I visited an operator of hydrogen compressor stations. Moisture condenses and freezes inside their outdoor control cabinets, and they need a fanless convection heater that can stay in them all winter. They want 6,000 a year.

**Safety and climate**
- Certifiable for Zone 1, gas group IIC, temperature class T3 (no outer surface above 200 °C).
- Cabinet air from -50 to +75 °C. Sealing to IP66.

**Supply**
- 230 V, 50 Hz, plus or minus 10 per cent. At least 40 W at 230 V.
- The customer's own thermostat switches it, behind a 0.5 A fuse. The supply terminals are up to 0.8 m away.
- Protective earth, 0.1 ohm at most, and an outside connection for a separate bonding wire of 0.75 to 2.5 mm².

**Fitting**
- It goes on the existing top-hat rail, EN 60715 TH35-7.5: 35 mm over the lips, lips 1 mm thick, front of the lips 7.5 mm off the panel. The cable leaves downward.
- Free space: 55 mm wide, 110 mm out from the panel, 160 mm high without the cable's bend.
- At most 0.8 kg with its cable, as the rail is shared.
- One technician in gloves puts it on without tools, pushing with no more than 60 N. An ordinary screwdriver may be used to take it off.
- Cables get snagged. It must stay on the rail when the cable entry is tugged away from the panel with 30 N.

**Money and making**
- Works cost should be about €55.
- We make metal cabinet fittings. Tooling for the whole product is capped at €50,000, and assembly gets one bench with two people.

They exchange failed heaters whole and do not want to repair them.

---

## What hydrogen and hot air demand

The worst thermal case is 75 °C air with the mains and the element's own power both 10 per cent high. A 50 W element then gives 50 × 1.1³ = 66.6 W, and the skin must stay below 200 °C. For group IIC I take a test pressure of 20 bar inside any space that gas can reach. The worst mechanical case is the 30 N tug, because the cable entry hangs well below the rail.

## Contain the ignition, or bury the element

Burying the whole element in resin would keep gas away, but resin insulates. A 1 mm silicone layer round an 8 × 50 mm element would add about 50 × 0.001 / (0.2 × 0.00126) = 200 K. I choose a flameproof metal body instead, with the element touching metal. Only the wiring joints are potted, which also leaves little room for gas.

## A body sized by its skin

The body is 110 mm high and about 260 mm round the outside, so it has 0.029 m² of outer surface. At roughly 18 W/m²K, more than half of it radiation, that sheds 0.5 W/K. Eight open vertical channels raise this to an estimated 0.65 W/K. The skin then settles near 75 + 50/0.65 = 152 °C, or 177 °C in the worst case.

Two simpler bodies lose:
- **Half the height** sheds about half as much and reaches some 230 °C at normal voltage.
- **A solid block** of this outline passes 200 °C in the worst case. It also weighs about 870 g alone, which breaks the mass limit.

The body is aluminium 6063-T6. Eight webs, 3.5 mm thick, carry heat from a 25 mm central boss to 3 mm walls. It is anodised because bare aluminium radiates so little that the skin would pass 200 °C on high mains. Fine half-round ribs run down the front and sides, with two T-shaped ribs on each side.

## One opening only

A bore right through the body would need a plug at the top, and so a second flameproof joint. I make the bore blind, with 8.4 mm of metal above it. The cartridge heater measures 7.96 × 50 mm and fits an 8 H7 reamed bore with 0.04 mm nominal clearance. Its winding is 230²/50 = 1,058 ohms. The unheated 10 mm end faces down, towards the wiring.

The wiring chamber below is 14.5 mm across and 50 mm deep. The bore sits 3.1 mm off its axis, which leaves floor for an M3 earth screw. That screw's washer overlaps the bore's rim and shuts the cartridge in.

The cable leaves through an M16 × 1.5 gland with (15 - 1 - 2.3)/1.5 = 7.8 turns of thread. At 20 bar the gland sees 2 × 201 = 400 N, and the 4.5 mm wall round the thread sees 2 × 16/(2 × 4.5) = 3.6 MPa. Outside the thread, a 1.5 mm O-ring in a 1.15 mm recess is squeezed by 23 per cent.

## Holding on to the rail

A plastic rail foot would sit against metal at 150 °C or more. A sliding steel foot with its own spring adds pieces and bench time. I use one stamped clip of C45 steel, 0.7 mm thick and hardened to 45 HRC.

Two rigid hooks hang on the upper lip. The heater then swings home, and two barbs on a spring leg snap behind the lower lip. The leg needs length to stay soft, so the clip sits in a groove 12 mm deep. Without the groove the heater would stand 12 mm further out and use nearly all the depth allowed.

The leg is 14 mm wide and bends over about 23.5 mm, so its stiffness is 3EI/L³ = 19.4 N/mm. Snapping on bends it 2 mm: 39 N, and 800 MPa in the plain strip against a yield near 1,300 MPa. Round reliefs at its root and at the barbs limit the local peaks.

The tug gives 30 × 105.5/35 = 90 N at the barbs. The leg's root lies above them, so this pull draws them further behind the lip. A slotted tab reaches down to the body's lower end, where a screwdriver passed beside the gland levers it down.

## Earth inside and out

The cable's earth core ends in a ring lug, screwed over the inner washer to the bare chamber floor. Underneath the body, a stainless clamp traps the bonding wire beside an M4 screw. Its channel is 9.8 mm wide inside, for a 9 mm washer. Play in the holes can shift the washer by 0.15 + 0.25 = 0.4 mm, which opens 0.8 mm at one wall. The thinnest wire, 0.75 mm², is 0.98 mm thick. Bends as round as the sheet is thick would widen that gap to 1.2 mm, and the wire could slip past. A 2.5 mm² wire, about 2 mm thick, still has 2.9 - 0.25 = 2.65 mm beside the screw. But the smallest standard washer, 8.64 mm across with a 4.48 mm hole, can open 0.58 + 0.24 + 0.25 = 1.07 mm, and the thinnest wire could slip past that. A 9.4 mm channel would leave at most 9.4 - 8.64 = 0.76 mm, and still 2.45 mm beside the screw. Chamber, bore and earth seat are masked from anodising.

## Making 27 a day

- **Body:** extruded, sawn, then machined at the ends and back. Die casting would take a large share of the tooling money and risks pores in a pressure wall. Extrusion asks for voids rounded to 1.5 mm and a boss kept to 25 mm, as thick metal slows the die.
- **Clip:** stamped soft in a progressive die, then hardened and zinc coated. This asks for bend radii of about 1.5 thicknesses.
- **Earth clamp:** blanked from annealed sheet, as its bends are only 0.4 mm inside, then folded on a multi-slide.
- **Splice sleeves:** cut from silicone tube.
- **Potting:** silicone, poured with the opening upward to just short of the thread.

The cartridge, gland, cable, O-ring, splices, lug and fasteners are bought. A gland with its own certificate costs less than certifying ours at this volume.

## Order of assembly

1. Thread the gland parts and O-ring on the cable, and the sleeves on its live and neutral cores.
2. Crimp the splices and lug with the leads spread apart, then slide the sleeves over the splices.
3. Push the cartridge to the end of its bore and screw down the lug.
4. Test earth and insulation while the joints can still be reached, then pot.
5. Screw in the gland with thread compound and tighten its nut.
6. Fit the earth clamp and the rail clip, then test again.

## Check against the brief

| Target | Verdict |
|---|---|
| Zone 1, IIC | To be tested; 7.8 turns of thread, 20 bar |
| T3 | Not yet met; estimated 177 °C in the worst case, but a covered heater could pass 200 °C until it has a thermal fuse |
| -50 to +75 °C | To be tested; the gland seal is good to 180 °C, only 3 K above the skin's estimated worst case, so a gland rated hotter is needed unless the seal measures clearly cooler |
| IP66 | To be tested |
| 40 W | Met: 50 W nominal, 45 W at the usual 10 per cent tolerance |
| 0.5 A fuse | Met: 0.22 A, or 0.26 A in the worst case |
| Reach 0.8 m | Met: 1 m cable |
| Earth 0.1 ohm | To be tested |
| Bonding wire | Not yet met; with 2.5 mm² the screw still engages 5.5 mm, and 0.75 mm² is thicker than the 0.8 mm gap beside an off-centre washer of full size, but might slip past the smallest ones. Before release the clamp's channel must be narrowed to 9.4 mm, and both sizes pull-tested, with the smallest washers the supplier's tolerance allows |
| Rail | Met: 35.5 mm recess, 1.3 mm hook slot |
| Space | Met: 48 wide, 97 from the panel, 143 high |
| 0.8 kg | Met: 0.70 kg |
| Push on, 60 N | Not yet met; estimated 20 to 50 N near the lower end, depending on friction. At mid-height, with friction of 0.2, the barbs need 45 N, less 10 N from the heater's weight: (45 - 10) × 35/17.5 = 70 N, too much. The body needs a push mark low on its front, which the model lacks |
| Screwdriver release | To be tested; estimated 35 to 55 N at the tab |
| 30 N tug | To be tested; 90 N at the barbs |
| €55 | Not costed; served by the extrusion, the one-piece clip and the bought gland; suppliers' quotes must settle it |
| Tooling, one bench | Not costed; served by the extrusion and the one-piece clip; tool prices and a timed trial build are still needed |

There is no thermal cut-out, so the heater must never be covered or crowded. A covered one could pass the 200 °C limit, so before release the live lead needs a one-shot thermal fuse, chosen and placed by test to open before that but not at 177 °C. Still to be worked out are a rating that also lasts for winters at working heat, and room for the fuse and its extra joint beside the splices. The model still lacks this fuse, and its earth clamp still has the 9.8 mm channel.

These weak spots remain:
- Local stress at the clip's reliefs is estimated at about 1,050 MPa, and 1,220 MPa at the ends of the tolerances. That is within 7 per cent of yield, on an estimate, so it stays open: before release, lower barbs or less preload must bring it down, and repeated snapping must prove the clip.
- The hook slot does not take the 1.5 mm lips of the deeper TH35-15 rail.
- The earth lug's barrel presses about 0.3 mm into the end of one sleeve. The silicone gives, and only insulated wire lies inside it there, but the sleeves must still be cut to 13 mm instead of 14 mm, to end level with the barrel.
- Potting rules out repair, which the customer accepts.

design.py (build123d, millimetres) builds the pieces and their assembly, and ends with product, the parts list, where each made piece names the folder of its shop programs. Its other words: joins: how the copies of a body hold; after: joints that move first; flexible: thin and springy; cables: drawn only; order: each copy with the way it comes from, and how far; show: about six seconds of the product at work; stands: false if it is held, hung or bolted down; mounted: what a wall, door or bench holds; along: threaded on before the wire is fixed; in_place: wound, tied or threaded where it sits; limbs: a latch, tab or flap that bends as part of its piece; yearly: how many are made in a year; spec: the ratings, loads, sizes and flows of such a product; turn: leaves its place by turning; tools: tool points with their payload; harnesses: wires and cables with their ends, holds and runs, cut to length.

FILE: design.py
"""Flameproof enclosure heater, 230 V 50 W, on a 35 mm top-hat rail."""
from math import degrees, radians, tan

from build123d import *


UP = (Align.CENTER, Align.CENTER, Align.MIN)
DOWN = (Align.CENTER, Align.CENTER, Align.MAX)

VOLTS, WATTS = 230, 50
AMPS = round(WATTS / VOLTS, 2)

# Body: an extrusion about the boss's axis, its lower end on z = 0
BODY_H, BODY_W, FRONT_R, BACK_Y = 110, 43.5, 40, 40
CORNER_R, EDGE_R, BREAK = 2, 0.5, 0.3
RIB_R, RIB_PITCH, FRONT_RIBS = 0.35, 2.5, 17
SIDE_RIBS = range(-11, 16)  # in pitches from the boss
TEE_Y, TEE_H, TEE_W, TEE_HEAD, TEE_NECK = 21.5, 2.25, 4, 1.4, 2  # side ribs that take wall flanges
WALL, GROOVE_Y = 3, 28  # walls, and the floor of the clip's groove
BOSS_D, VOID_R = 25, 1.5  # solid, so that the top needs no plug
WEB, WEB_ANGLES = 3.5, (0, 55, 90, 125)  # webs between eight air channels
SCREW_BOSS_W, SCREW_BOSS_L, SCREW_X, SCREW_BOSS_Y = 10, 12, 12.5, 22  # one boss behind each pair of the clip's screws
ENTRY_D, PITCH = 16, 1.5  # M16 x 1.5 to EN 60423, flameproof
RUN_OUT = 1.5 * PITCH  # of the tap past the gland's tip
CHAMBER_D, CHAMBER_L = 14.5, 50  # room for the splices, at the entry's core size
BORE_D, BORE_Y, BORE_END = 8, -3.1, 101  # blind, reamed H7; off centre, to leave a floor for the inner earth screw
PILOT_D, PILOT_END = BORE_D - 0.2, BORE_END + 0.6  # drilled ahead of the reamer
RECESS_D, ORING_RECESS, ORING_BORE, ORING_CORD = 20, 1.15, 17, 1.5
M3, M3_DRILL, M3_TAPPED, M3_DRILLED = 3, 2.5, 7, 8.5
M4, M4_DRILL, M4_CLEAR, M4_TAPPED, M4_DRILLED = 4, 3.3, 4.5, 8.6, 10
CLIP_Z, SCREW_Z = BODY_H / 2, 11
CLIP_SCREWS = [(x, z) for x in (-SCREW_X, SCREW_X) for z in (-SCREW_Z, SCREW_Z)]

# Cartridge heater, bought wound to order, swaged in magnesia, ground and sealed: its unheated lead end on z = 0
CARTRIDGE_D, CARTRIDGE_L, TIP_CHAMFER = BORE_D - 0.04, 50, 0.4
END_PLUG_D, END_PLUG_L, LEAD_PITCH = 7, 3, 3.2
MOUTH_Z = BORE_END - CARTRIDGE_L

# Joints in the chamber
SPLICE_D, SPLICE_BORE, SPLICE_L, SLEEVE_D, SLEEVE_L = 3.3, 1.7, 8, 4.3, 14
SPLICE_PITCH, SPLICE_Y, SPLICE_Z = 6, -0.6, 35
LUG_D, LUG_T, LUG_REACH, LUG_H, BARREL_D, BARREL_L = 6, 0.8, 5, 8, 3.2, 5
LUG_Y, LUG_TURN = 3.7, 16  # the washer under it overhangs the cartridge's rim
POTTING_Z, JACKET_Z, CORE_D = 18, 12, 2.2  # the potting stops short of the thread, and seals round each core

# Outer earth terminal: a channel traps the bonding wire beside the screw, a tab in the groove stops it turning
EARTH_X, EARTH_Y = 11.5, 22.5
CLAMP_T, CLAMP_R, CLAMP_FLAT, CLAMP_H, CLAMP_TAB, CLAMP_BEND = 0.8, 0.4, 9, 4.5, 3, 92

# Gland, bought certified: its shoulder on z = 0, lengths measured downward
HEX_AF, HEX_D, HEX_L, GLAND_TURN = 23, 25, 7, -21
COLLAR_D, COLLAR_END = 22, 13
NUT_THREAD_D, NECK_RELIEF, GLAND_END = 20, 1.2, 26  # M20 x 1.5
ENTRY_L, PASSAGE_D, RELIEF_W, RELIEF_DEPTH, THREAD_CHAMFER = 15, 8, 2.3, 1.1, 1
SEAL_D, SEAL_TOP, SEAL_L, SEAL_CONE = 11, 7, 16, 1
SEAL_SQUEEZE = 0.8  # at the nut's rated torque; it closes the jacket by 0.35, and is drawn into the pressure ring
NUT_TOP, NUT_L, NUT_HEX_D, NUT_HEX_L, NUT_TURN = 17.3, 15.7, 24.5, 6.7, 6
DOME_D, DOME_R = 22.8, 4
NUT_FLOOR, NUT_RELIEF_D, BELL_R, PRESSURE_D = 3, 20.4, 1.6, 10.8
PRESSURE_L = NUT_TOP + NUT_L - NUT_FLOOR - SEAL_TOP - SEAL_L + SEAL_CONE + SEAL_SQUEEZE
CABLE_D, CABLE_OUT = 6.3, 50  # the first stretch of the 1 m cable

# Rail, EN 60715 TH35-7.5: the front of its lips on y = 0
RAIL_W, RAIL_DEPTH, RAIL_T, TROUGH_W, RAIL_R = 35, 7.5, 1, 27, 0.8
RAIL_L, RAIL_X, RAIL_Y = 132, 17.5, 49
SLOT_L, SLOT_W, SLOT_PITCH, SLOT_X, SLOTS = 18, 7, 25, -51.5, 6

# Rail clip, for TH35-7.5 only: its back on y = 0, the rail's middle on z = 0
CLIP_W, CHEEK_OUT, CHEEK_TIP_H, CHEEK_R = 36, 5.5, 38, 1.2
CLIP_T, CLIP_R, CHEEK_H, CLIP_FLOOR = 0.7, 1.1, 45, RAIL_Y - GROOVE_Y
FOOT_RECESS, HOOK_SLOT, HOOK_MOUTH, HOOK_REACH = 35.5, 1.3, 2.2, 2.5  # EN 60715 foot; the mouth is flared for the swing
LEG_W, LEG_L, LEG_Z, LEG_RELIEF = 14, 24, -13.5, 1.5  # spring leg under the rail
LEG_SLOPE = 15  # its root lies above the barbs, so a pull on the heater draws them in
LEG_PRELOAD, LEG_OPEN = 1.8, 5  # degrees that it is bent further than it sits, and that free the rail
BARB_FROM, BARB_TO = 17.5, 22.5  # two barbs, folded up along the leg's edges
RELIEF_R = LEG_RELIEF / 2  # the hardened leg's reliefs are fully round, at its root and at the barbs
BARB_H, BARB_OUT, BARB_NOSE, RAMP_ANGLE = 1.7, 5.3, 0.6, 38  # square behind the lip; the cheeks stand past the noses
TAB_BEND, TAB_L, TAB_R, TAB_SLOT, TAB_EYE = 80, 32, 2, (8, 2.5), 3  # release tab, slotted for a screwdriver
LEG_BENDS = [(90 - LEG_SLOPE, LEG_L), (-TAB_BEND, TAB_L)]  # each with the straight that follows it
LEG_ROOT, RELIEF_Z = CLIP_R + CLIP_T, LEG_Z + LEG_RELIEF
LEG = Pos(0, LEG_ROOT, LEG_Z) * Rot(X=-LEG_SLOPE)  # the centre of the root's bend, y along the leg

# Standard parts for the clip and the earth joints, by thread
PAN_HEADS = {M3: (5.6, 2.4, 1.2, (3, 0.7, 1.5)), M4: (8, 3.1, 1.7, (4.4, 1, 2))}  # ISO 7045: across, high, edge, cross
WASHER_D, WASHER_BORE, WASHER_T = {M3: 7, M4: 9}, {M3: 3.2, M4: 4.3}, {M3: 0.5, M4: 0.8}  # ISO 7089
LOCK_D, LOCK_BORE, LOCK_T = {M3: 6.2, M4: 7.6}, {M3: 3.1, M4: 4.1}, {M3: 0.8, M4: 0.9}  # DIN 127 B
CLIP_SCREW_L, EARTH_SCREW_L, LUG_SCREW_L = 8, 10, 8


def body_section():
    with BuildSketch() as channels:
        Circle(FRONT_R - WALL)
        Rectangle(BODY_W, BACK_Y, align=(Align.CENTER, Align.MIN))
        with Locations((0, GROOVE_Y - WALL)):
            Rectangle(BODY_W - 2 * WALL, 2 * FRONT_R, align=(Align.CENTER, Align.MAX), mode=Mode.INTERSECT)
        Circle(BOSS_D / 2, mode=Mode.SUBTRACT)
        for angle in WEB_ANGLES:
            Rectangle(2 * FRONT_R, WEB, rotation=angle, mode=Mode.SUBTRACT)
        with Locations((-SCREW_X, SCREW_BOSS_Y), (SCREW_X, SCREW_BOSS_Y)):
            RectangleRounded(SCREW_BOSS_W, SCREW_BOSS_L, VOID_R, mode=Mode.SUBTRACT)
        offset(amount=-VOID_R)
        offset(amount=VOID_R)
    with BuildSketch() as tee:
        Rectangle(TEE_H, TEE_NECK, align=(Align.MIN, Align.CENTER))
        with Locations((TEE_H - TEE_HEAD / 2, 0)):
            RectangleRounded(TEE_HEAD, TEE_W, EDGE_R)
    with BuildSketch() as section:
        Circle(FRONT_R)
        Rectangle(BODY_W, 2 * FRONT_R, mode=Mode.INTERSECT)
        Rectangle(BODY_W, BACK_Y, align=(Align.CENTER, Align.MIN))
        fillet([v for v in section.vertices() if v.Y < 0 and abs(v.X) > WALL], CORNER_R)
        with Locations((0, GROOVE_Y)):
            Rectangle(BODY_W - 2 * WALL, BACK_Y, align=(Align.CENTER, Align.MIN), mode=Mode.SUBTRACT)
        fillet([v for v in section.vertices() if v.Y > SCREW_BOSS_Y], EDGE_R)
        step = degrees(RIB_PITCH / FRONT_R)
        with PolarLocations(FRONT_R, FRONT_RIBS, -90 - step * (FRONT_RIBS - 1) / 2, step * FRONT_RIBS):
            Circle(RIB_R)
        rib_ys = [n * RIB_PITCH for n in SIDE_RIBS if abs(abs(n) * RIB_PITCH - TEE_Y) > TEE_W / 2]
        for side, turn in ((1, 0), (-1, 180)):
            with Locations([(side * BODY_W / 2, y) for y in rib_ys]):
                Circle(RIB_R)
            with Locations([(side * BODY_W / 2, y) for y in (-TEE_Y, TEE_Y)]):
                add(tee.sketch, rotation=turn)
        add(channels.sketch, mode=Mode.SUBTRACT)
    return section.sketch


def make_body():
    section = body_section()
    with BuildPart() as body:
        extrude(section, BODY_H, dir=(0, 0, 1))
        Cylinder(CHAMBER_D / 2, CHAMBER_L, align=UP, mode=Mode.SUBTRACT)
        Cylinder(ENTRY_D / 2, ENTRY_L + RUN_OUT, align=UP, mode=Mode.SUBTRACT)
        Cylinder(RECESS_D / 2, ORING_RECESS, align=UP, mode=Mode.SUBTRACT)
        with Locations((0, BORE_Y)):
            Cylinder(PILOT_D / 2, PILOT_END, align=UP, mode=Mode.SUBTRACT)
            Cylinder(BORE_D / 2, BORE_END, align=UP, mode=Mode.SUBTRACT)
        with Locations((0, LUG_Y, CHAMBER_L)):  # inner earth screw
            Cylinder(M3_DRILL / 2, M3_DRILLED, align=UP, mode=Mode.SUBTRACT)
            Cylinder(M3 / 2, M3_TAPPED, align=UP, mode=Mode.SUBTRACT)
        clip_holes = [Plane((x, GROOVE_Y, CLIP_Z + z), z_dir=(0, -1, 0)) for x, z in CLIP_SCREWS]
        with Locations(Plane((EARTH_X, EARTH_Y, 0)), *clip_holes):  # earth terminal and clip screws
            Cylinder(M4_DRILL / 2, M4_DRILLED, align=UP, mode=Mode.SUBTRACT)
            Cylinder(M4 / 2, M4_TAPPED, align=UP, mode=Mode.SUBTRACT)
    return body.part


def stud(d, shoulder, tip, relief=RELIEF_W):
    """Half section of a male thread from its shoulder to its tip: relief, thread, chamfer."""
    way, r = (1 if tip > shoulder else -1), d / 2
    start = shoulder + way * relief
    return [(r - RELIEF_DEPTH, shoulder), (r - RELIEF_DEPTH, start), (r, start),
            (r, tip - way * THREAD_CHAMFER), (r - THREAD_CHAMFER, tip)]


def tube(d, bore, length):
    with BuildPart() as part:
        Cylinder(d / 2, length, align=UP)
        Hole(bore / 2)
    return part.part


def make_cartridge_heater():
    with BuildPart() as cartridge:
        Cylinder(CARTRIDGE_D / 2, CARTRIDGE_L, align=UP)
        chamfer(cartridge.edges().sort_by(Axis.Z)[-1], TIP_CHAMFER)
        Cylinder(END_PLUG_D / 2, END_PLUG_L, align=UP, mode=Mode.SUBTRACT)
    return cartridge.part


def make_cartridge_end_plug():
    with BuildPart() as plug:
        Cylinder(END_PLUG_D / 2, END_PLUG_L, align=UP)
    return plug.part


def make_splice():
    return tube(SPLICE_D, SPLICE_BORE, SPLICE_L)  # without the dent of its crimp


def make_splice_sleeve():
    return tube(SLEEVE_D, SPLICE_D, SLEEVE_L)


def make_earth_lug():
    upright = LUG_REACH - BARREL_D / 2 + LUG_T
    with BuildPart() as lug:
        with BuildSketch():
            Circle(LUG_D / 2)
            Rectangle(upright, BARREL_D, align=(Align.MIN, Align.CENTER))
            Circle(WASHER_BORE[M3] / 2, mode=Mode.SUBTRACT)
        extrude(amount=LUG_T)
        with Locations((upright, 0)):
            Box(LUG_T, BARREL_D, LUG_H - BARREL_L, align=(Align.MAX, Align.CENTER, Align.MIN))
        with Locations((LUG_REACH, 0, LUG_H)):
            Cylinder(BARREL_D / 2, BARREL_L, align=DOWN)
            Cylinder(BARREL_D / 2 - LUG_T, BARREL_L, align=DOWN, mode=Mode.SUBTRACT)
    return lug.part


def make_potting():
    lug, sleeve = make_earth_lug(), make_splice_sleeve()
    stack = WASHER_T[M3] + LUG_T + LOCK_T[M3] + PAN_HEADS[M3][1]
    with BuildPart() as potting:
        with Locations((0, 0, POTTING_Z)):
            Cylinder(CHAMBER_D / 2, CHAMBER_L - POTTING_Z, align=UP)
        with Locations((0, BORE_Y, CHAMBER_L)):
            Cylinder(BORE_D / 2, MOUTH_Z - CHAMBER_L, align=UP)
        with Locations([(x, SPLICE_Y, SPLICE_Z) for x in SPLICE_XS]):
            add(Pos(Z=-SLEEVE_L / 2) * sleeve, mode=Mode.SUBTRACT)  # it runs into both ends of each sleeve
            Cylinder(SPLICE_D / 2, SPLICE_L, mode=Mode.SUBTRACT)
            Cylinder(CORE_D / 2, SPLICE_Z - POTTING_Z, align=DOWN, mode=Mode.SUBTRACT)  # the core's way, straight
        with Locations((0, LUG_Y, CHAMBER_L)):  # one plain room for the screw's head and washers
            Cylinder(WASHER_D[M3] / 2, stack, align=DOWN, mode=Mode.SUBTRACT)
        add(Pos(Z=-BODY_Z) * LUG_SEAT * lug, mode=Mode.SUBTRACT)
    return potting.part


def make_earth_clamp():
    middle, half, level = CLAMP_R + CLAMP_T / 2, CLAMP_FLAT / 2, -CLAMP_T / 2
    wall = half + middle
    with BuildPart() as clamp:
        with BuildSketch(Plane.XZ):  # channel
            with BuildLine():
                FilletPolyline((-wall, -CLAMP_H), (-wall, level), (wall, level), (wall, -CLAMP_H), radius=middle)
            trace(line_width=CLAMP_T)
        extrude(amount=half, both=True)
        with BuildSketch(Plane.YZ):  # tab
            with BuildLine():
                flat = Line((-half, level), (GROOVE_Y - EARTH_Y, level))
                arc = JernArc(flat @ 1, flat % 1, middle, CLAMP_BEND)
                Line(arc @ 1, arc @ 1 + (arc % 1) * CLAMP_TAB)
            trace(line_width=CLAMP_T)
        extrude(amount=half, both=True)
        ends = clamp.faces().sort_by(Axis.Z)
        fillet([edge for end in (*ends[:2], ends[-1]) for edge in end.edges().sort_by(SortBy.LENGTH)[:2]], CLAMP_R)
        Hole(M4_CLEAR / 2)
    return clamp.part


def make_gland_body():
    r, bore = HEX_D / 2, PASSAGE_D / 2
    with BuildPart() as gland:
        with BuildSketch(Plane.XZ):
            Polygon(*reversed(stud(ENTRY_D, 0, ENTRY_L)), (r - BREAK, 0), (r, -BREAK), (r, BREAK - HEX_L),
                    (r - BREAK, -HEX_L), (COLLAR_D / 2, -HEX_L), (COLLAR_D / 2, BREAK - COLLAR_END),
                    (COLLAR_D / 2 - BREAK, -COLLAR_END), *stud(NUT_THREAD_D, -COLLAR_END, -GLAND_END, NECK_RELIEF),
                    (SEAL_D / 2, -GLAND_END), (SEAL_D / 2, -SEAL_TOP - SEAL_CONE), (bore, -SEAL_TOP),
                    (bore, ENTRY_L - THREAD_CHAMFER), (bore + THREAD_CHAMFER, ENTRY_L), align=None)
        revolve(axis=Axis.Z)
        with BuildSketch():
            RegularPolygon(HEX_AF / 2, 6, major_radius=False)
        extrude(amount=GLAND_END, both=True, mode=Mode.INTERSECT)
    return gland.part


def make_gland_seal():
    with BuildPart() as seal:
        with BuildSketch(Plane.XZ):
            Polygon((CABLE_D / 2, 0), (PASSAGE_D / 2, 0), (SEAL_D / 2, SEAL_CONE), (SEAL_D / 2, SEAL_L - SEAL_CONE),
                    (PASSAGE_D / 2, SEAL_L), (CABLE_D / 2, SEAL_L), align=None)
        revolve(axis=Axis.Z)
    return seal.part


def make_pressure_ring():
    with BuildPart() as ring:
        with BuildSketch(Plane.XZ):
            Polygon((PASSAGE_D / 2, 0), (PRESSURE_D / 2, 0), (PRESSURE_D / 2, PRESSURE_L),
                    (PRESSURE_D / 2 - BREAK, PRESSURE_L), (PASSAGE_D / 2, PRESSURE_L - SEAL_CONE), align=None)
        revolve(axis=Axis.Z)
    return ring.part


def make_cap_nut():
    r, floor = NUT_HEX_D / 2, NUT_FLOOR - NUT_L
    with BuildPart() as nut:
        with BuildSketch(Plane.XZ) as half:
            Polygon((NUT_THREAD_D / 2, 0), (DOME_D / 2, 0), (r, -EDGE_R), (r, EDGE_R - NUT_HEX_L),
                    (DOME_D / 2, -NUT_HEX_L), (DOME_D / 2, -NUT_L), (PASSAGE_D / 2, -NUT_L), (PASSAGE_D / 2, floor),
                    (NUT_RELIEF_D / 2, floor), (NUT_RELIEF_D / 2, floor + RELIEF_W),
                    (NUT_THREAD_D / 2, floor + RELIEF_W), align=None)
            fillet(half.vertices().group_by(Axis.Y)[0].sort_by(Axis.X)[-1], DOME_R)
            fillet(half.vertices().group_by(Axis.Y)[0].sort_by(Axis.X)[0], BELL_R)  # spares the cable
        revolve(axis=Axis.Z)
        with BuildSketch():
            RegularPolygon(HEX_AF / 2, 6, major_radius=False)
        extrude(amount=-NUT_L, mode=Mode.INTERSECT)
    return nut.part


def cheek_outline():
    """A cheek's free edge as (y, z, corner radius): ear, seat on the rail's lips, hook."""
    top, low, tip = RAIL_W / 2, RAIL_W / 2 - FOOT_RECESS, CLIP_FLOOR + CHEEK_OUT
    shoulder = tip - (CHEEK_H - CHEEK_TIP_H) / 2
    return [(shoulder, -CHEEK_H / 2, CHEEK_R), (tip, -CHEEK_TIP_H / 2, CHEEK_R), (tip, low, BREAK),
            (CLIP_FLOOR, low, 0), (CLIP_FLOOR, top, 0), (CLIP_FLOOR + HOOK_SLOT, top, BREAK),
            (CLIP_FLOOR + HOOK_MOUTH, top - HOOK_REACH, BREAK), (tip, top - HOOK_REACH, CHEEK_R),
            (tip, CHEEK_TIP_H / 2, CHEEK_R), (shoulder, CHEEK_H / 2, CHEEK_R)]


def barb_outline():
    """A barb's free edge as (y, z, corner radius): seat under the lip, square flank, ramp, nose."""
    seat, flank, nose = -RAIL_W / 2, CLIP_FLOOR + HOOK_SLOT, CLIP_FLOOR + BARB_OUT
    foot = seat + BARB_H - (nose - flank) * tan(radians(RAMP_ANGLE))
    start, end = [(LEG * Pos(Y=along)).position for along in (BARB_FROM, BARB_TO)]
    return [(start.Y, start.Z, 0), (start.Y + EDGE_R, seat, BREAK), (flank, seat, BREAK), (flank, seat + BARB_H, BREAK),
            (nose, foot, BREAK), (nose, foot - BARB_NOSE, BREAK), (end.Y, end.Z, 0)]


def rounded(outline):
    with BuildSketch() as shape:
        Polygon(*[(y, z) for y, z, _ in outline], align=None)
        for y, z, radius in outline:
            if radius:
                fillet(shape.vertices().sort_by_distance((y, z, 0))[0], radius)
    return shape.sketch


def make_rail_clip():
    outer, middle = CLIP_R + CLIP_T, CLIP_R + CLIP_T / 2
    cheek = rounded([(0, -CHEEK_H / 2, 0), *cheek_outline(), (0, CHEEK_H / 2, 0)])
    barb = rounded(barb_outline()[::-1])
    with BuildPart() as clip:
        with BuildSketch() as channel:  # back and two cheeks
            Rectangle(CLIP_W, CLIP_FLOOR + CHEEK_OUT, align=(Align.CENTER, Align.MIN))
            with Locations((0, CLIP_T)):
                Rectangle(CLIP_W - 2 * CLIP_T, CLIP_W, align=(Align.CENTER, Align.MIN), mode=Mode.SUBTRACT)
            fillet(channel.vertices().group_by(Axis.Y)[1], CLIP_R)
            fillet(channel.vertices().group_by(Axis.Y)[0], outer)
        extrude(amount=CHEEK_H / 2, both=True)
        extrude(Plane.YZ * cheek, CLIP_W, both=True, mode=Mode.INTERSECT)
        with BuildSketch(Plane.XZ):  # screw holes, and the reliefs beside the leg
            with Locations(CLIP_SCREWS):
                Circle(M4_CLEAR / 2)
            with Locations((0, RELIEF_Z - RELIEF_R)):
                Rectangle(LEG_W + 2 * LEG_RELIEF, LEG_W, align=(Align.CENTER, Align.MAX))
                with GridLocations(LEG_W + LEG_RELIEF, 0, 2, 1):
                    Circle(RELIEF_R)
        extrude(amount=-CLIP_T, mode=Mode.SUBTRACT)
        with BuildSketch(Plane.YZ):  # spring leg and release tab
            with BuildLine():
                path = Line((CLIP_T / 2, RELIEF_Z), (CLIP_T / 2, LEG_Z))
                for angle, length in LEG_BENDS:
                    arc = JernArc(path @ 1, path % 1, middle, angle)
                    path = Line(arc @ 1, arc @ 1 + (arc % 1) * length)
            trace(line_width=CLIP_T)
        extrude(amount=LEG_W / 2, both=True)
        fillet(clip.faces().sort_by(Axis.Z)[0].edges().sort_by(SortBy.LENGTH)[:2], TAB_R)
        eye, way = path @ (1 - TAB_EYE / TAB_L), path % 1
        with BuildSketch(Plane((0, eye.X, eye.Y), x_dir=(1, 0, 0), z_dir=(0, way.Y, -way.X))):
            SlotOverall(*TAB_SLOT)
        extrude(amount=CLIP_T, both=True, mode=Mode.SUBTRACT)
        with BuildSketch(LEG):  # reliefs at both ends of each barb's fold
            with Locations((0, BARB_FROM - RELIEF_R), (0, BARB_TO + RELIEF_R)), GridLocations(LEG_W, 0, 2, 1):
                Circle(RELIEF_R)
        extrude(amount=-outer, mode=Mode.SUBTRACT)
        with BuildSketch(LEG * Plane.XZ.location * Pos(LEG_W / 2, 0, -BARB_TO)):  # a barb's fold
            Circle(outer)
            Circle(CLIP_R, mode=Mode.SUBTRACT)
            Rectangle(outer, outer, align=(Align.MIN, Align.MAX), mode=Mode.INTERSECT)
        fold = extrude(amount=BARB_TO - BARB_FROM)
        blade = extrude(Plane.YZ.offset(LEG_W / 2 + CLIP_R) * barb, CLIP_T, dir=(1, 0, 0))
        mirror([fold, blade], Plane.YZ)
    return clip.part


def make_rail():
    lip, trough = RAIL_W / 2, TROUGH_W / 2
    with BuildPart() as rail:
        with BuildSketch(Plane.YZ) as hat:
            inside = [(RAIL_T, trough), (RAIL_DEPTH - RAIL_T, trough - RAIL_T)]
            outside = [(RAIL_DEPTH, trough), (0, trough - RAIL_T)]
            Polygon((RAIL_DEPTH, 0), outside[0], inside[0], (RAIL_T, lip), (0, lip), outside[1], inside[1],
                    (RAIL_DEPTH - RAIL_T, 0), align=None)
            for corners, radius in ((inside, RAIL_R), (outside, RAIL_R + RAIL_T)):
                fillet([hat.vertices().sort_by_distance((*corner, 0))[0] for corner in corners], radius)
            mirror(about=Plane.XZ)
        extrude(amount=RAIL_L / 2, both=True)
        with BuildSketch(Plane.XZ):
            with Locations([(SLOT_X + n * SLOT_PITCH, 0) for n in range(SLOTS)]):
                SlotOverall(SLOT_L, SLOT_W)
        extrude(amount=-RAIL_DEPTH, mode=Mode.SUBTRACT)
    return rail.part


def make_o_ring():
    with BuildPart() as ring:
        Torus((ORING_BORE + ORING_CORD) / 2, ORING_CORD / 2)
    return ring.part


def make_screw(size, length):
    across, high, edge, cross = PAN_HEADS[size]
    with BuildPart() as screw:
        Cylinder(across / 2, high, align=UP)
        fillet(screw.edges().sort_by(Axis.Z)[-1], edge)
        Cylinder(size / 2, length, align=DOWN)
        with Locations((0, 0, high)), PolarLocations(0, 2, angular_range=180):  # cross recess
            Box(*cross, align=DOWN, mode=Mode.SUBTRACT)
    return screw.part


def make_earth_washer(size):
    return tube(WASHER_D[size], WASHER_BORE[size], WASHER_T[size])


def make_lock_washer(size):
    r, thick = LOCK_D[size] / 2, LOCK_T[size]
    with BuildPart() as washer:
        Cylinder(r, thick, align=UP)
        Hole(LOCK_BORE[size] / 2)
        with Locations(Location((r, 0, thick / 2), (30, 0, 0))):  # the slanting split
            Box(r, BREAK, 4 * thick, mode=Mode.SUBTRACT)
    return washer.part


def thread(male, d, start, end):
    return {"male": male, "d": d, "pitch": PITCH, "from": [0, 0, start], "to": [0, 0, end]}


def crimp(n):
    return {"on": f"Splice-{n}", "drawn": f"Splice-{n}", "by": "splice", "at": SPLICES[n - 1], "along": ABOVE, "fitted_in_place": True}


BODY_Z = NUT_TOP + NUT_L  # the heater hangs on its rail with the cap nut's end on z = 0, the cable below it
GRIP_Z = BODY_Z - SEAL_TOP - SEAL_L / 2
MOUTH = BODY_Z + MOUTH_Z
RAIL_Z = BODY_Z + CLIP_Z
EARTH_SEAT = Location((EARTH_X, EARTH_Y, BODY_Z - CLAMP_T), (180, 0, 0))  # the bonding wire goes between clamp and washer
LUG_SEAT = Location((0, LUG_Y, BODY_Z + CHAMBER_L - WASHER_T[M3]), (180, 0, LUG_TURN))
SPLICE_XS = (-SPLICE_PITCH / 2, SPLICE_PITCH / 2)
SPLICES = [(x, SPLICE_Y, BODY_Z + SPLICE_Z) for x in SPLICE_XS]
ABOVE, BELOW, BEHIND = [0, 0, 1], [0, 0, -1], [0, 1, 0]
CARTRIDGE = f"cartridge heater {BORE_D} x {CARTRIDGE_L}, {VOLTS} V {WATTS} W, swaged, 10 mm cold end sealed for 250 C, PTFE leads"
GLAND = "brass cable gland M16 x 1.5, Ex db IIC, IP66, silicone seal to 180 C, cable 5 to 7 mm"
STAINLESS = {"material": "stainless steel 304", "finish": "stainless steel"}
SPRINGY = {"material": "stainless spring steel 301", "finish": "stainless steel"}

if __name__ == "__main__":
    splice, sleeve = make_splice(), make_splice_sleeve()
    clip_screw, lock = make_screw(M4, CLIP_SCREW_L), make_lock_washer(M4)
    assembly = Compound(children=[
        Location((0, 0, BODY_Z)) * make_body(),  # Body-1
        Location((0, BORE_Y, MOUTH)) * make_cartridge_heater(),  # Cartridge heater-1
        Location((0, BORE_Y, MOUTH)) * make_cartridge_end_plug(),  # Cartridge end plug-1
        *[Location(at) * Pos(Z=-SPLICE_L / 2) * splice for at in SPLICES],  # Splice
        *[Location(at) * Pos(Z=-SLEEVE_L / 2) * sleeve for at in SPLICES],  # Splice sleeve
        LUG_SEAT * Pos(Z=-WASHER_T[M3]) * make_earth_washer(M3),  # Inner earth washer-1
        LUG_SEAT * make_earth_lug(),  # Earth lug-1
        LUG_SEAT * Pos(Z=LUG_T) * make_lock_washer(M3),  # Inner lock washer-1
        LUG_SEAT * Pos(Z=LUG_T + LOCK_T[M3]) * make_screw(M3, LUG_SCREW_L),  # Inner earth screw-1
        Location((0, 0, BODY_Z)) * make_potting(),  # Potting-1
        Location((0, 0, BODY_Z + ORING_RECESS / 2)) * make_o_ring(),  # O-ring-1
        Location((0, 0, BODY_Z), GLAND_TURN) * make_gland_body(),  # Gland body-1
        Location((0, 0, BODY_Z - SEAL_TOP - SEAL_L)) * make_gland_seal(),  # Gland seal-1
        Location((0, 0, BODY_Z - NUT_TOP - NUT_L + NUT_FLOOR)) * make_pressure_ring(),  # Pressure ring-1
        Location((0, 0, BODY_Z - NUT_TOP), NUT_TURN) * make_cap_nut(),  # Cap nut-1
        Location((EARTH_X, EARTH_Y, BODY_Z)) * make_earth_clamp(),  # Earth clamp-1
        EARTH_SEAT * make_earth_washer(M4),  # Earth washer-1
        EARTH_SEAT * Pos(Z=WASHER_T[M4]) * lock,  # Lock washer-1
        EARTH_SEAT * Pos(Z=WASHER_T[M4] + LOCK_T[M4]) * make_screw(M4, EARTH_SCREW_L),  # Earth screw-1
        Location((0, GROOVE_Y, RAIL_Z)) * make_rail_clip(),  # Rail clip-1
        *[Location((x, GROOVE_Y + CLIP_T, RAIL_Z + z), (-90, 0, 0)) * lock for x, z in CLIP_SCREWS],  # Lock washer
        *[Location((x, GROOVE_Y + CLIP_T + LOCK_T[M4], RAIL_Z + z), (-90, 0, 0)) * clip_screw for x, z in CLIP_SCREWS],  # Clip screw
        Location((RAIL_X, RAIL_Y, RAIL_Z)) * make_rail(),  # Rail-1
    ])

product = {
    "name": "Hazardous-location enclosure heater, 230 V 50 W",
    "yearly": 6000,
    "pieces": {
        "Body": {"folder": "body", "material": "aluminium 6063-T6", "finish": "silver anodised aluminium",
                 "threads": [thread(False, ENTRY_D, ORING_RECESS, ENTRY_L + RUN_OUT)]},
        "Rail clip": {"folder": "rail_clip", "material": "steel C45", "finish": "zinc steel",
                      "flexible": True},
        "Earth clamp": {"folder": "earth_clamp", **STAINLESS},
        "Splice sleeve": {"folder": "splice_sleeve", "material": "silicone", "finish": "white rubber"},
        "Potting": {"folder": "potting", "material": "silicone", "finish": "grey rubber"},
        "Cartridge heater": {"bought": CARTRIDGE, **STAINLESS, "grams": 11},
        "Cartridge end plug": {"bought": CARTRIDGE, "material": "ceramic", "finish": "white ceramic", "grams": 0.3},
        "Gland body": {"bought": GLAND, "material": "brass", "finish": "nickel-plated", "grams": 80,
                       "threads": [thread(True, ENTRY_D, RELIEF_W, ENTRY_L),
                                   thread(True, NUT_THREAD_D, -COLLAR_END - NECK_RELIEF, -GLAND_END)]},
        "Gland seal": {"bought": GLAND, "material": "silicone", "finish": "red rubber", "grams": 1},
        "Pressure ring": {"bought": GLAND, "material": "brass", "finish": "brass", "grams": 3},
        "Cap nut": {"bought": GLAND, "material": "brass", "finish": "nickel-plated", "grams": 19,
                    "threads": [thread(False, NUT_THREAD_D, 0, NUT_FLOOR + RELIEF_W - NUT_L)]},
        "Splice": {"bought": "parallel crimp splice 1.5 mm2, bare, nickel plated", "material": "copper",
                   "finish": "nickel-plated", "grams": 0.4},
        "Earth lug": {"bought": "crimp ring terminal M3, 0.5-1 mm2, bare, nickel plated, bent 90 deg", "material": "copper",
                      "finish": "nickel-plated", "grams": 0.5},
        "O-ring": {"bought": "ORING 17x1.5", "material": "silicone", "finish": "red rubber"},
        "Clip screw": {"bought": "ISO7045 M4x8", **STAINLESS},
        "Earth screw": {"bought": "ISO7045 M4x10", **STAINLESS},
        "Earth washer": {"bought": "ISO7089 M4", **STAINLESS},
        "Lock washer": {"bought": "spring lock washer M4, DIN 127 B, 4.1 x 7.6 x 0.9", **SPRINGY, "grams": 0.2},
        "Inner earth screw": {"bought": "ISO7045 M3x8", **STAINLESS},
        "Inner earth washer": {"bought": "ISO7089 M3", **STAINLESS},
        "Inner lock washer": {"bought": "spring lock washer M3, DIN 127 B, 3.1 x 6.2 x 0.8", **SPRINGY, "grams": 0.1},
        "Rail": {"bought": "DIN rail EN 60715 TH35-7.5, slotted, 132 long", "material": "steel", "finish": "zinc steel", "grams": 41},
    },
    "joins": [
        ["Gland body-1", "Body-1", "glue"],  # screwed in with thread compound for 200 C
        ["Potting-1", "Body-1", "glue"],  # cured on a primed wall
        ["Rail clip-1", "Rail-1", "snap"],  # 20 to 50 N on, then locked until the tab is drawn down; the rail is the cabinet's
    ],
    "harnesses": [{
        "name": "Supply cable", "after": "Earth lug-1",
        "ends": {
            "supply": {"by": "open", "at": [0, 0, -CABLE_OUT], "out": ABOVE},  # to the cabinet's 0.5 A fuse and thermostat
            "jacket": {"by": "strip", "at": [0, 0, BODY_Z + JACKET_Z], "along": ABOVE},
            # gland and sleeves are threaded on first; splices and lug are crimped on the bench, with leads and cores spread apart
            "live": crimp(1), "neutral": crimp(2),
            "earth": {"on": "Inner earth screw-1", "drawn": "Earth lug-1", "by": "ring M3",
                      "at": (LUG_SEAT * Pos(LUG_REACH, 0, LUG_H)).position, "out": BELOW, "fitted_in_place": True},
        },
        "holds": {"gland": {"by": "Gland seal-1", "at": [0, 0, GRIP_Z], "along": ABOVE, "after": "Cap nut-1"}},
        "runs": [["supply", CABLE_OUT + GRIP_Z, "gland", BODY_Z + JACKET_Z - GRIP_Z, "jacket"],
                 ["jacket", 23.5, "live"], ["jacket", 23.5, "neutral"], ["jacket", 31, "earth"]],
        "cables": [{"kind": "3x0.75 silicone cable red-brown", "d": CABLE_D, "from": "supply", "to": "jacket",
                    "cores": [["L", "1", "1", "brown", AMPS], ["N", "2", "2", "blue", AMPS], ["PE", "3", "3", "green-yellow", 0]]}],
        "wires": [["L", "jacket.1", "live.1", "0.75 mm2 silicone brown", AMPS],
                  ["N", "jacket.2", "neutral.1", "0.75 mm2 silicone blue", AMPS],
                  ["PE", "jacket.3", "earth.1", "0.75 mm2 silicone green-yellow"]],
    }, *[{
        "name": f"Cartridge lead {net}", "after": "Earth lug-1",
        "ends": {"heater": {"on": "Cartridge end plug-1", "by": "lead", "at": [x, BORE_Y, MOUTH], "out": BELOW}, "splice": crimp(n)},
        "runs": [["heater", 16.5, "splice"]],
        "wires": [[net, "heater.1", "splice.1", "0.5 mm2 PTFE white", AMPS]],
    } for n, net, x in ((1, "L", -LEAD_PITCH / 2), (2, "N", LEAD_PITCH / 2))]],
    "order": [
        {"group": "element", "steps": [
            {"put": ["Cartridge heater-1", "Cartridge end plug-1"]},
            {"put": ["Splice-1", "Splice-2"], "from": BELOW, "travel": 10},
            {"put": ["Earth lug-1"], "from": BEHIND, "travel": 10},
            {"put": ["Splice sleeve-1", "Splice sleeve-2"], "from": BELOW, "travel": 15},  # slid up from the cores
            {"put": ["Inner earth washer-1"], "from": BEHIND, "travel": 10}]},
        {"put": ["Body-1"]},
        {"put": ["@element"], "from": BELOW, "travel": 110},  # slid to the bore's end
        {"put": ["Inner lock washer-1"], "from": BELOW, "travel": 50},
        {"put": ["Inner earth screw-1"], "from": BELOW, "travel": 55},
        {"put": ["Potting-1"], "in_place": "poured"},  # once earth and insulation are tested
        {"put": ["O-ring-1"], "from": BELOW, "travel": 10},
        {"put": ["Gland body-1"], "from": BELOW, "travel": 25},
        {"put": ["Gland seal-1"], "from": BELOW, "travel": 25},
        {"put": ["Pressure ring-1"], "from": BELOW, "travel": 15},
        {"put": ["Cap nut-1"], "from": BELOW, "travel": 20},
        {"put": ["Earth clamp-1"], "from": BELOW, "travel": 40},
        {"put": ["Earth washer-1"], "from": BELOW, "travel": 40},
        {"put": ["Lock washer-1"], "from": BELOW, "travel": 40},
        {"put": ["Earth screw-1"], "from": BELOW, "travel": 50},
        {"put": ["Rail clip-1"], "from": BEHIND, "travel": 20},
        {"put": ["Lock washer-2", "Lock washer-3", "Lock washer-4", "Lock washer-5"], "from": BEHIND, "travel": 30},
        {"put": ["Clip screw-1", "Clip screw-2", "Clip screw-3", "Clip screw-4"], "from": BEHIND, "travel": 40},
        {"put": ["Rail-1"], "turn": {"at": [0, RAIL_Y + RAIL_T, RAIL_Z + RAIL_W / 2], "axis": [1, 0, 0], "angle": 12},
         "path": [[0, 0.6, -2.8], [0, 20, 0]]},
    ],
    "limbs": [{"name": "catch", "of": "Rail clip-1", "at": [0, GROOVE_Y + LEG_ROOT, RAIL_Z + LEG_Z - CLIP_R - CLIP_T / 2],
               "box": [[-SCREW_X, LEG_ROOT, -CLIP_Z], [SCREW_X, CLIP_FLOOR + RAIL_DEPTH, LEG_Z]],
               "axis": [-1, 0, 0], "range": [0, LEG_OPEN]}],
    # nothing moves while it heats; the tab is drawn down until the barbs clear the rail, and springs back
    "show": [{"move": {"catch": LEG_OPEN}, "seconds": 3}, {"move": {"catch": 0}, "seconds": 3}],
    "stands": False,
    "mounted": ["Rail-1"],
    "spec": {"volts": VOLTS, "watts": WATTS, "amps": AMPS, "hz": 50, "ka": 1.5, "watts_lost": WATTS, "cooling": "AN",
             "ip": 66, "grams": 700, "hot": {"Cartridge heater-1": 200},  # its sheath, over the heated length
             "loads": [{"in": "Gland body-1", "bar": 20},  # test pressure for group IIC, on the whole chamber
                       {"on": "Cap nut-1", "newtons": 30, "way": [0, -1, 0]}],  # a tug on the cable
             "mates": [["Rail clip-1", "DIN foot"], ["Rail-1", "DIN rail"], ["Gland body-1", "gland M16"]],
             "swap": {"pull": [0, -1, 0], "grip": "Body-1", "release": "catch",  # a screwdriver beside the gland levers the tab down
                      "live": False, "tools": True}},
}
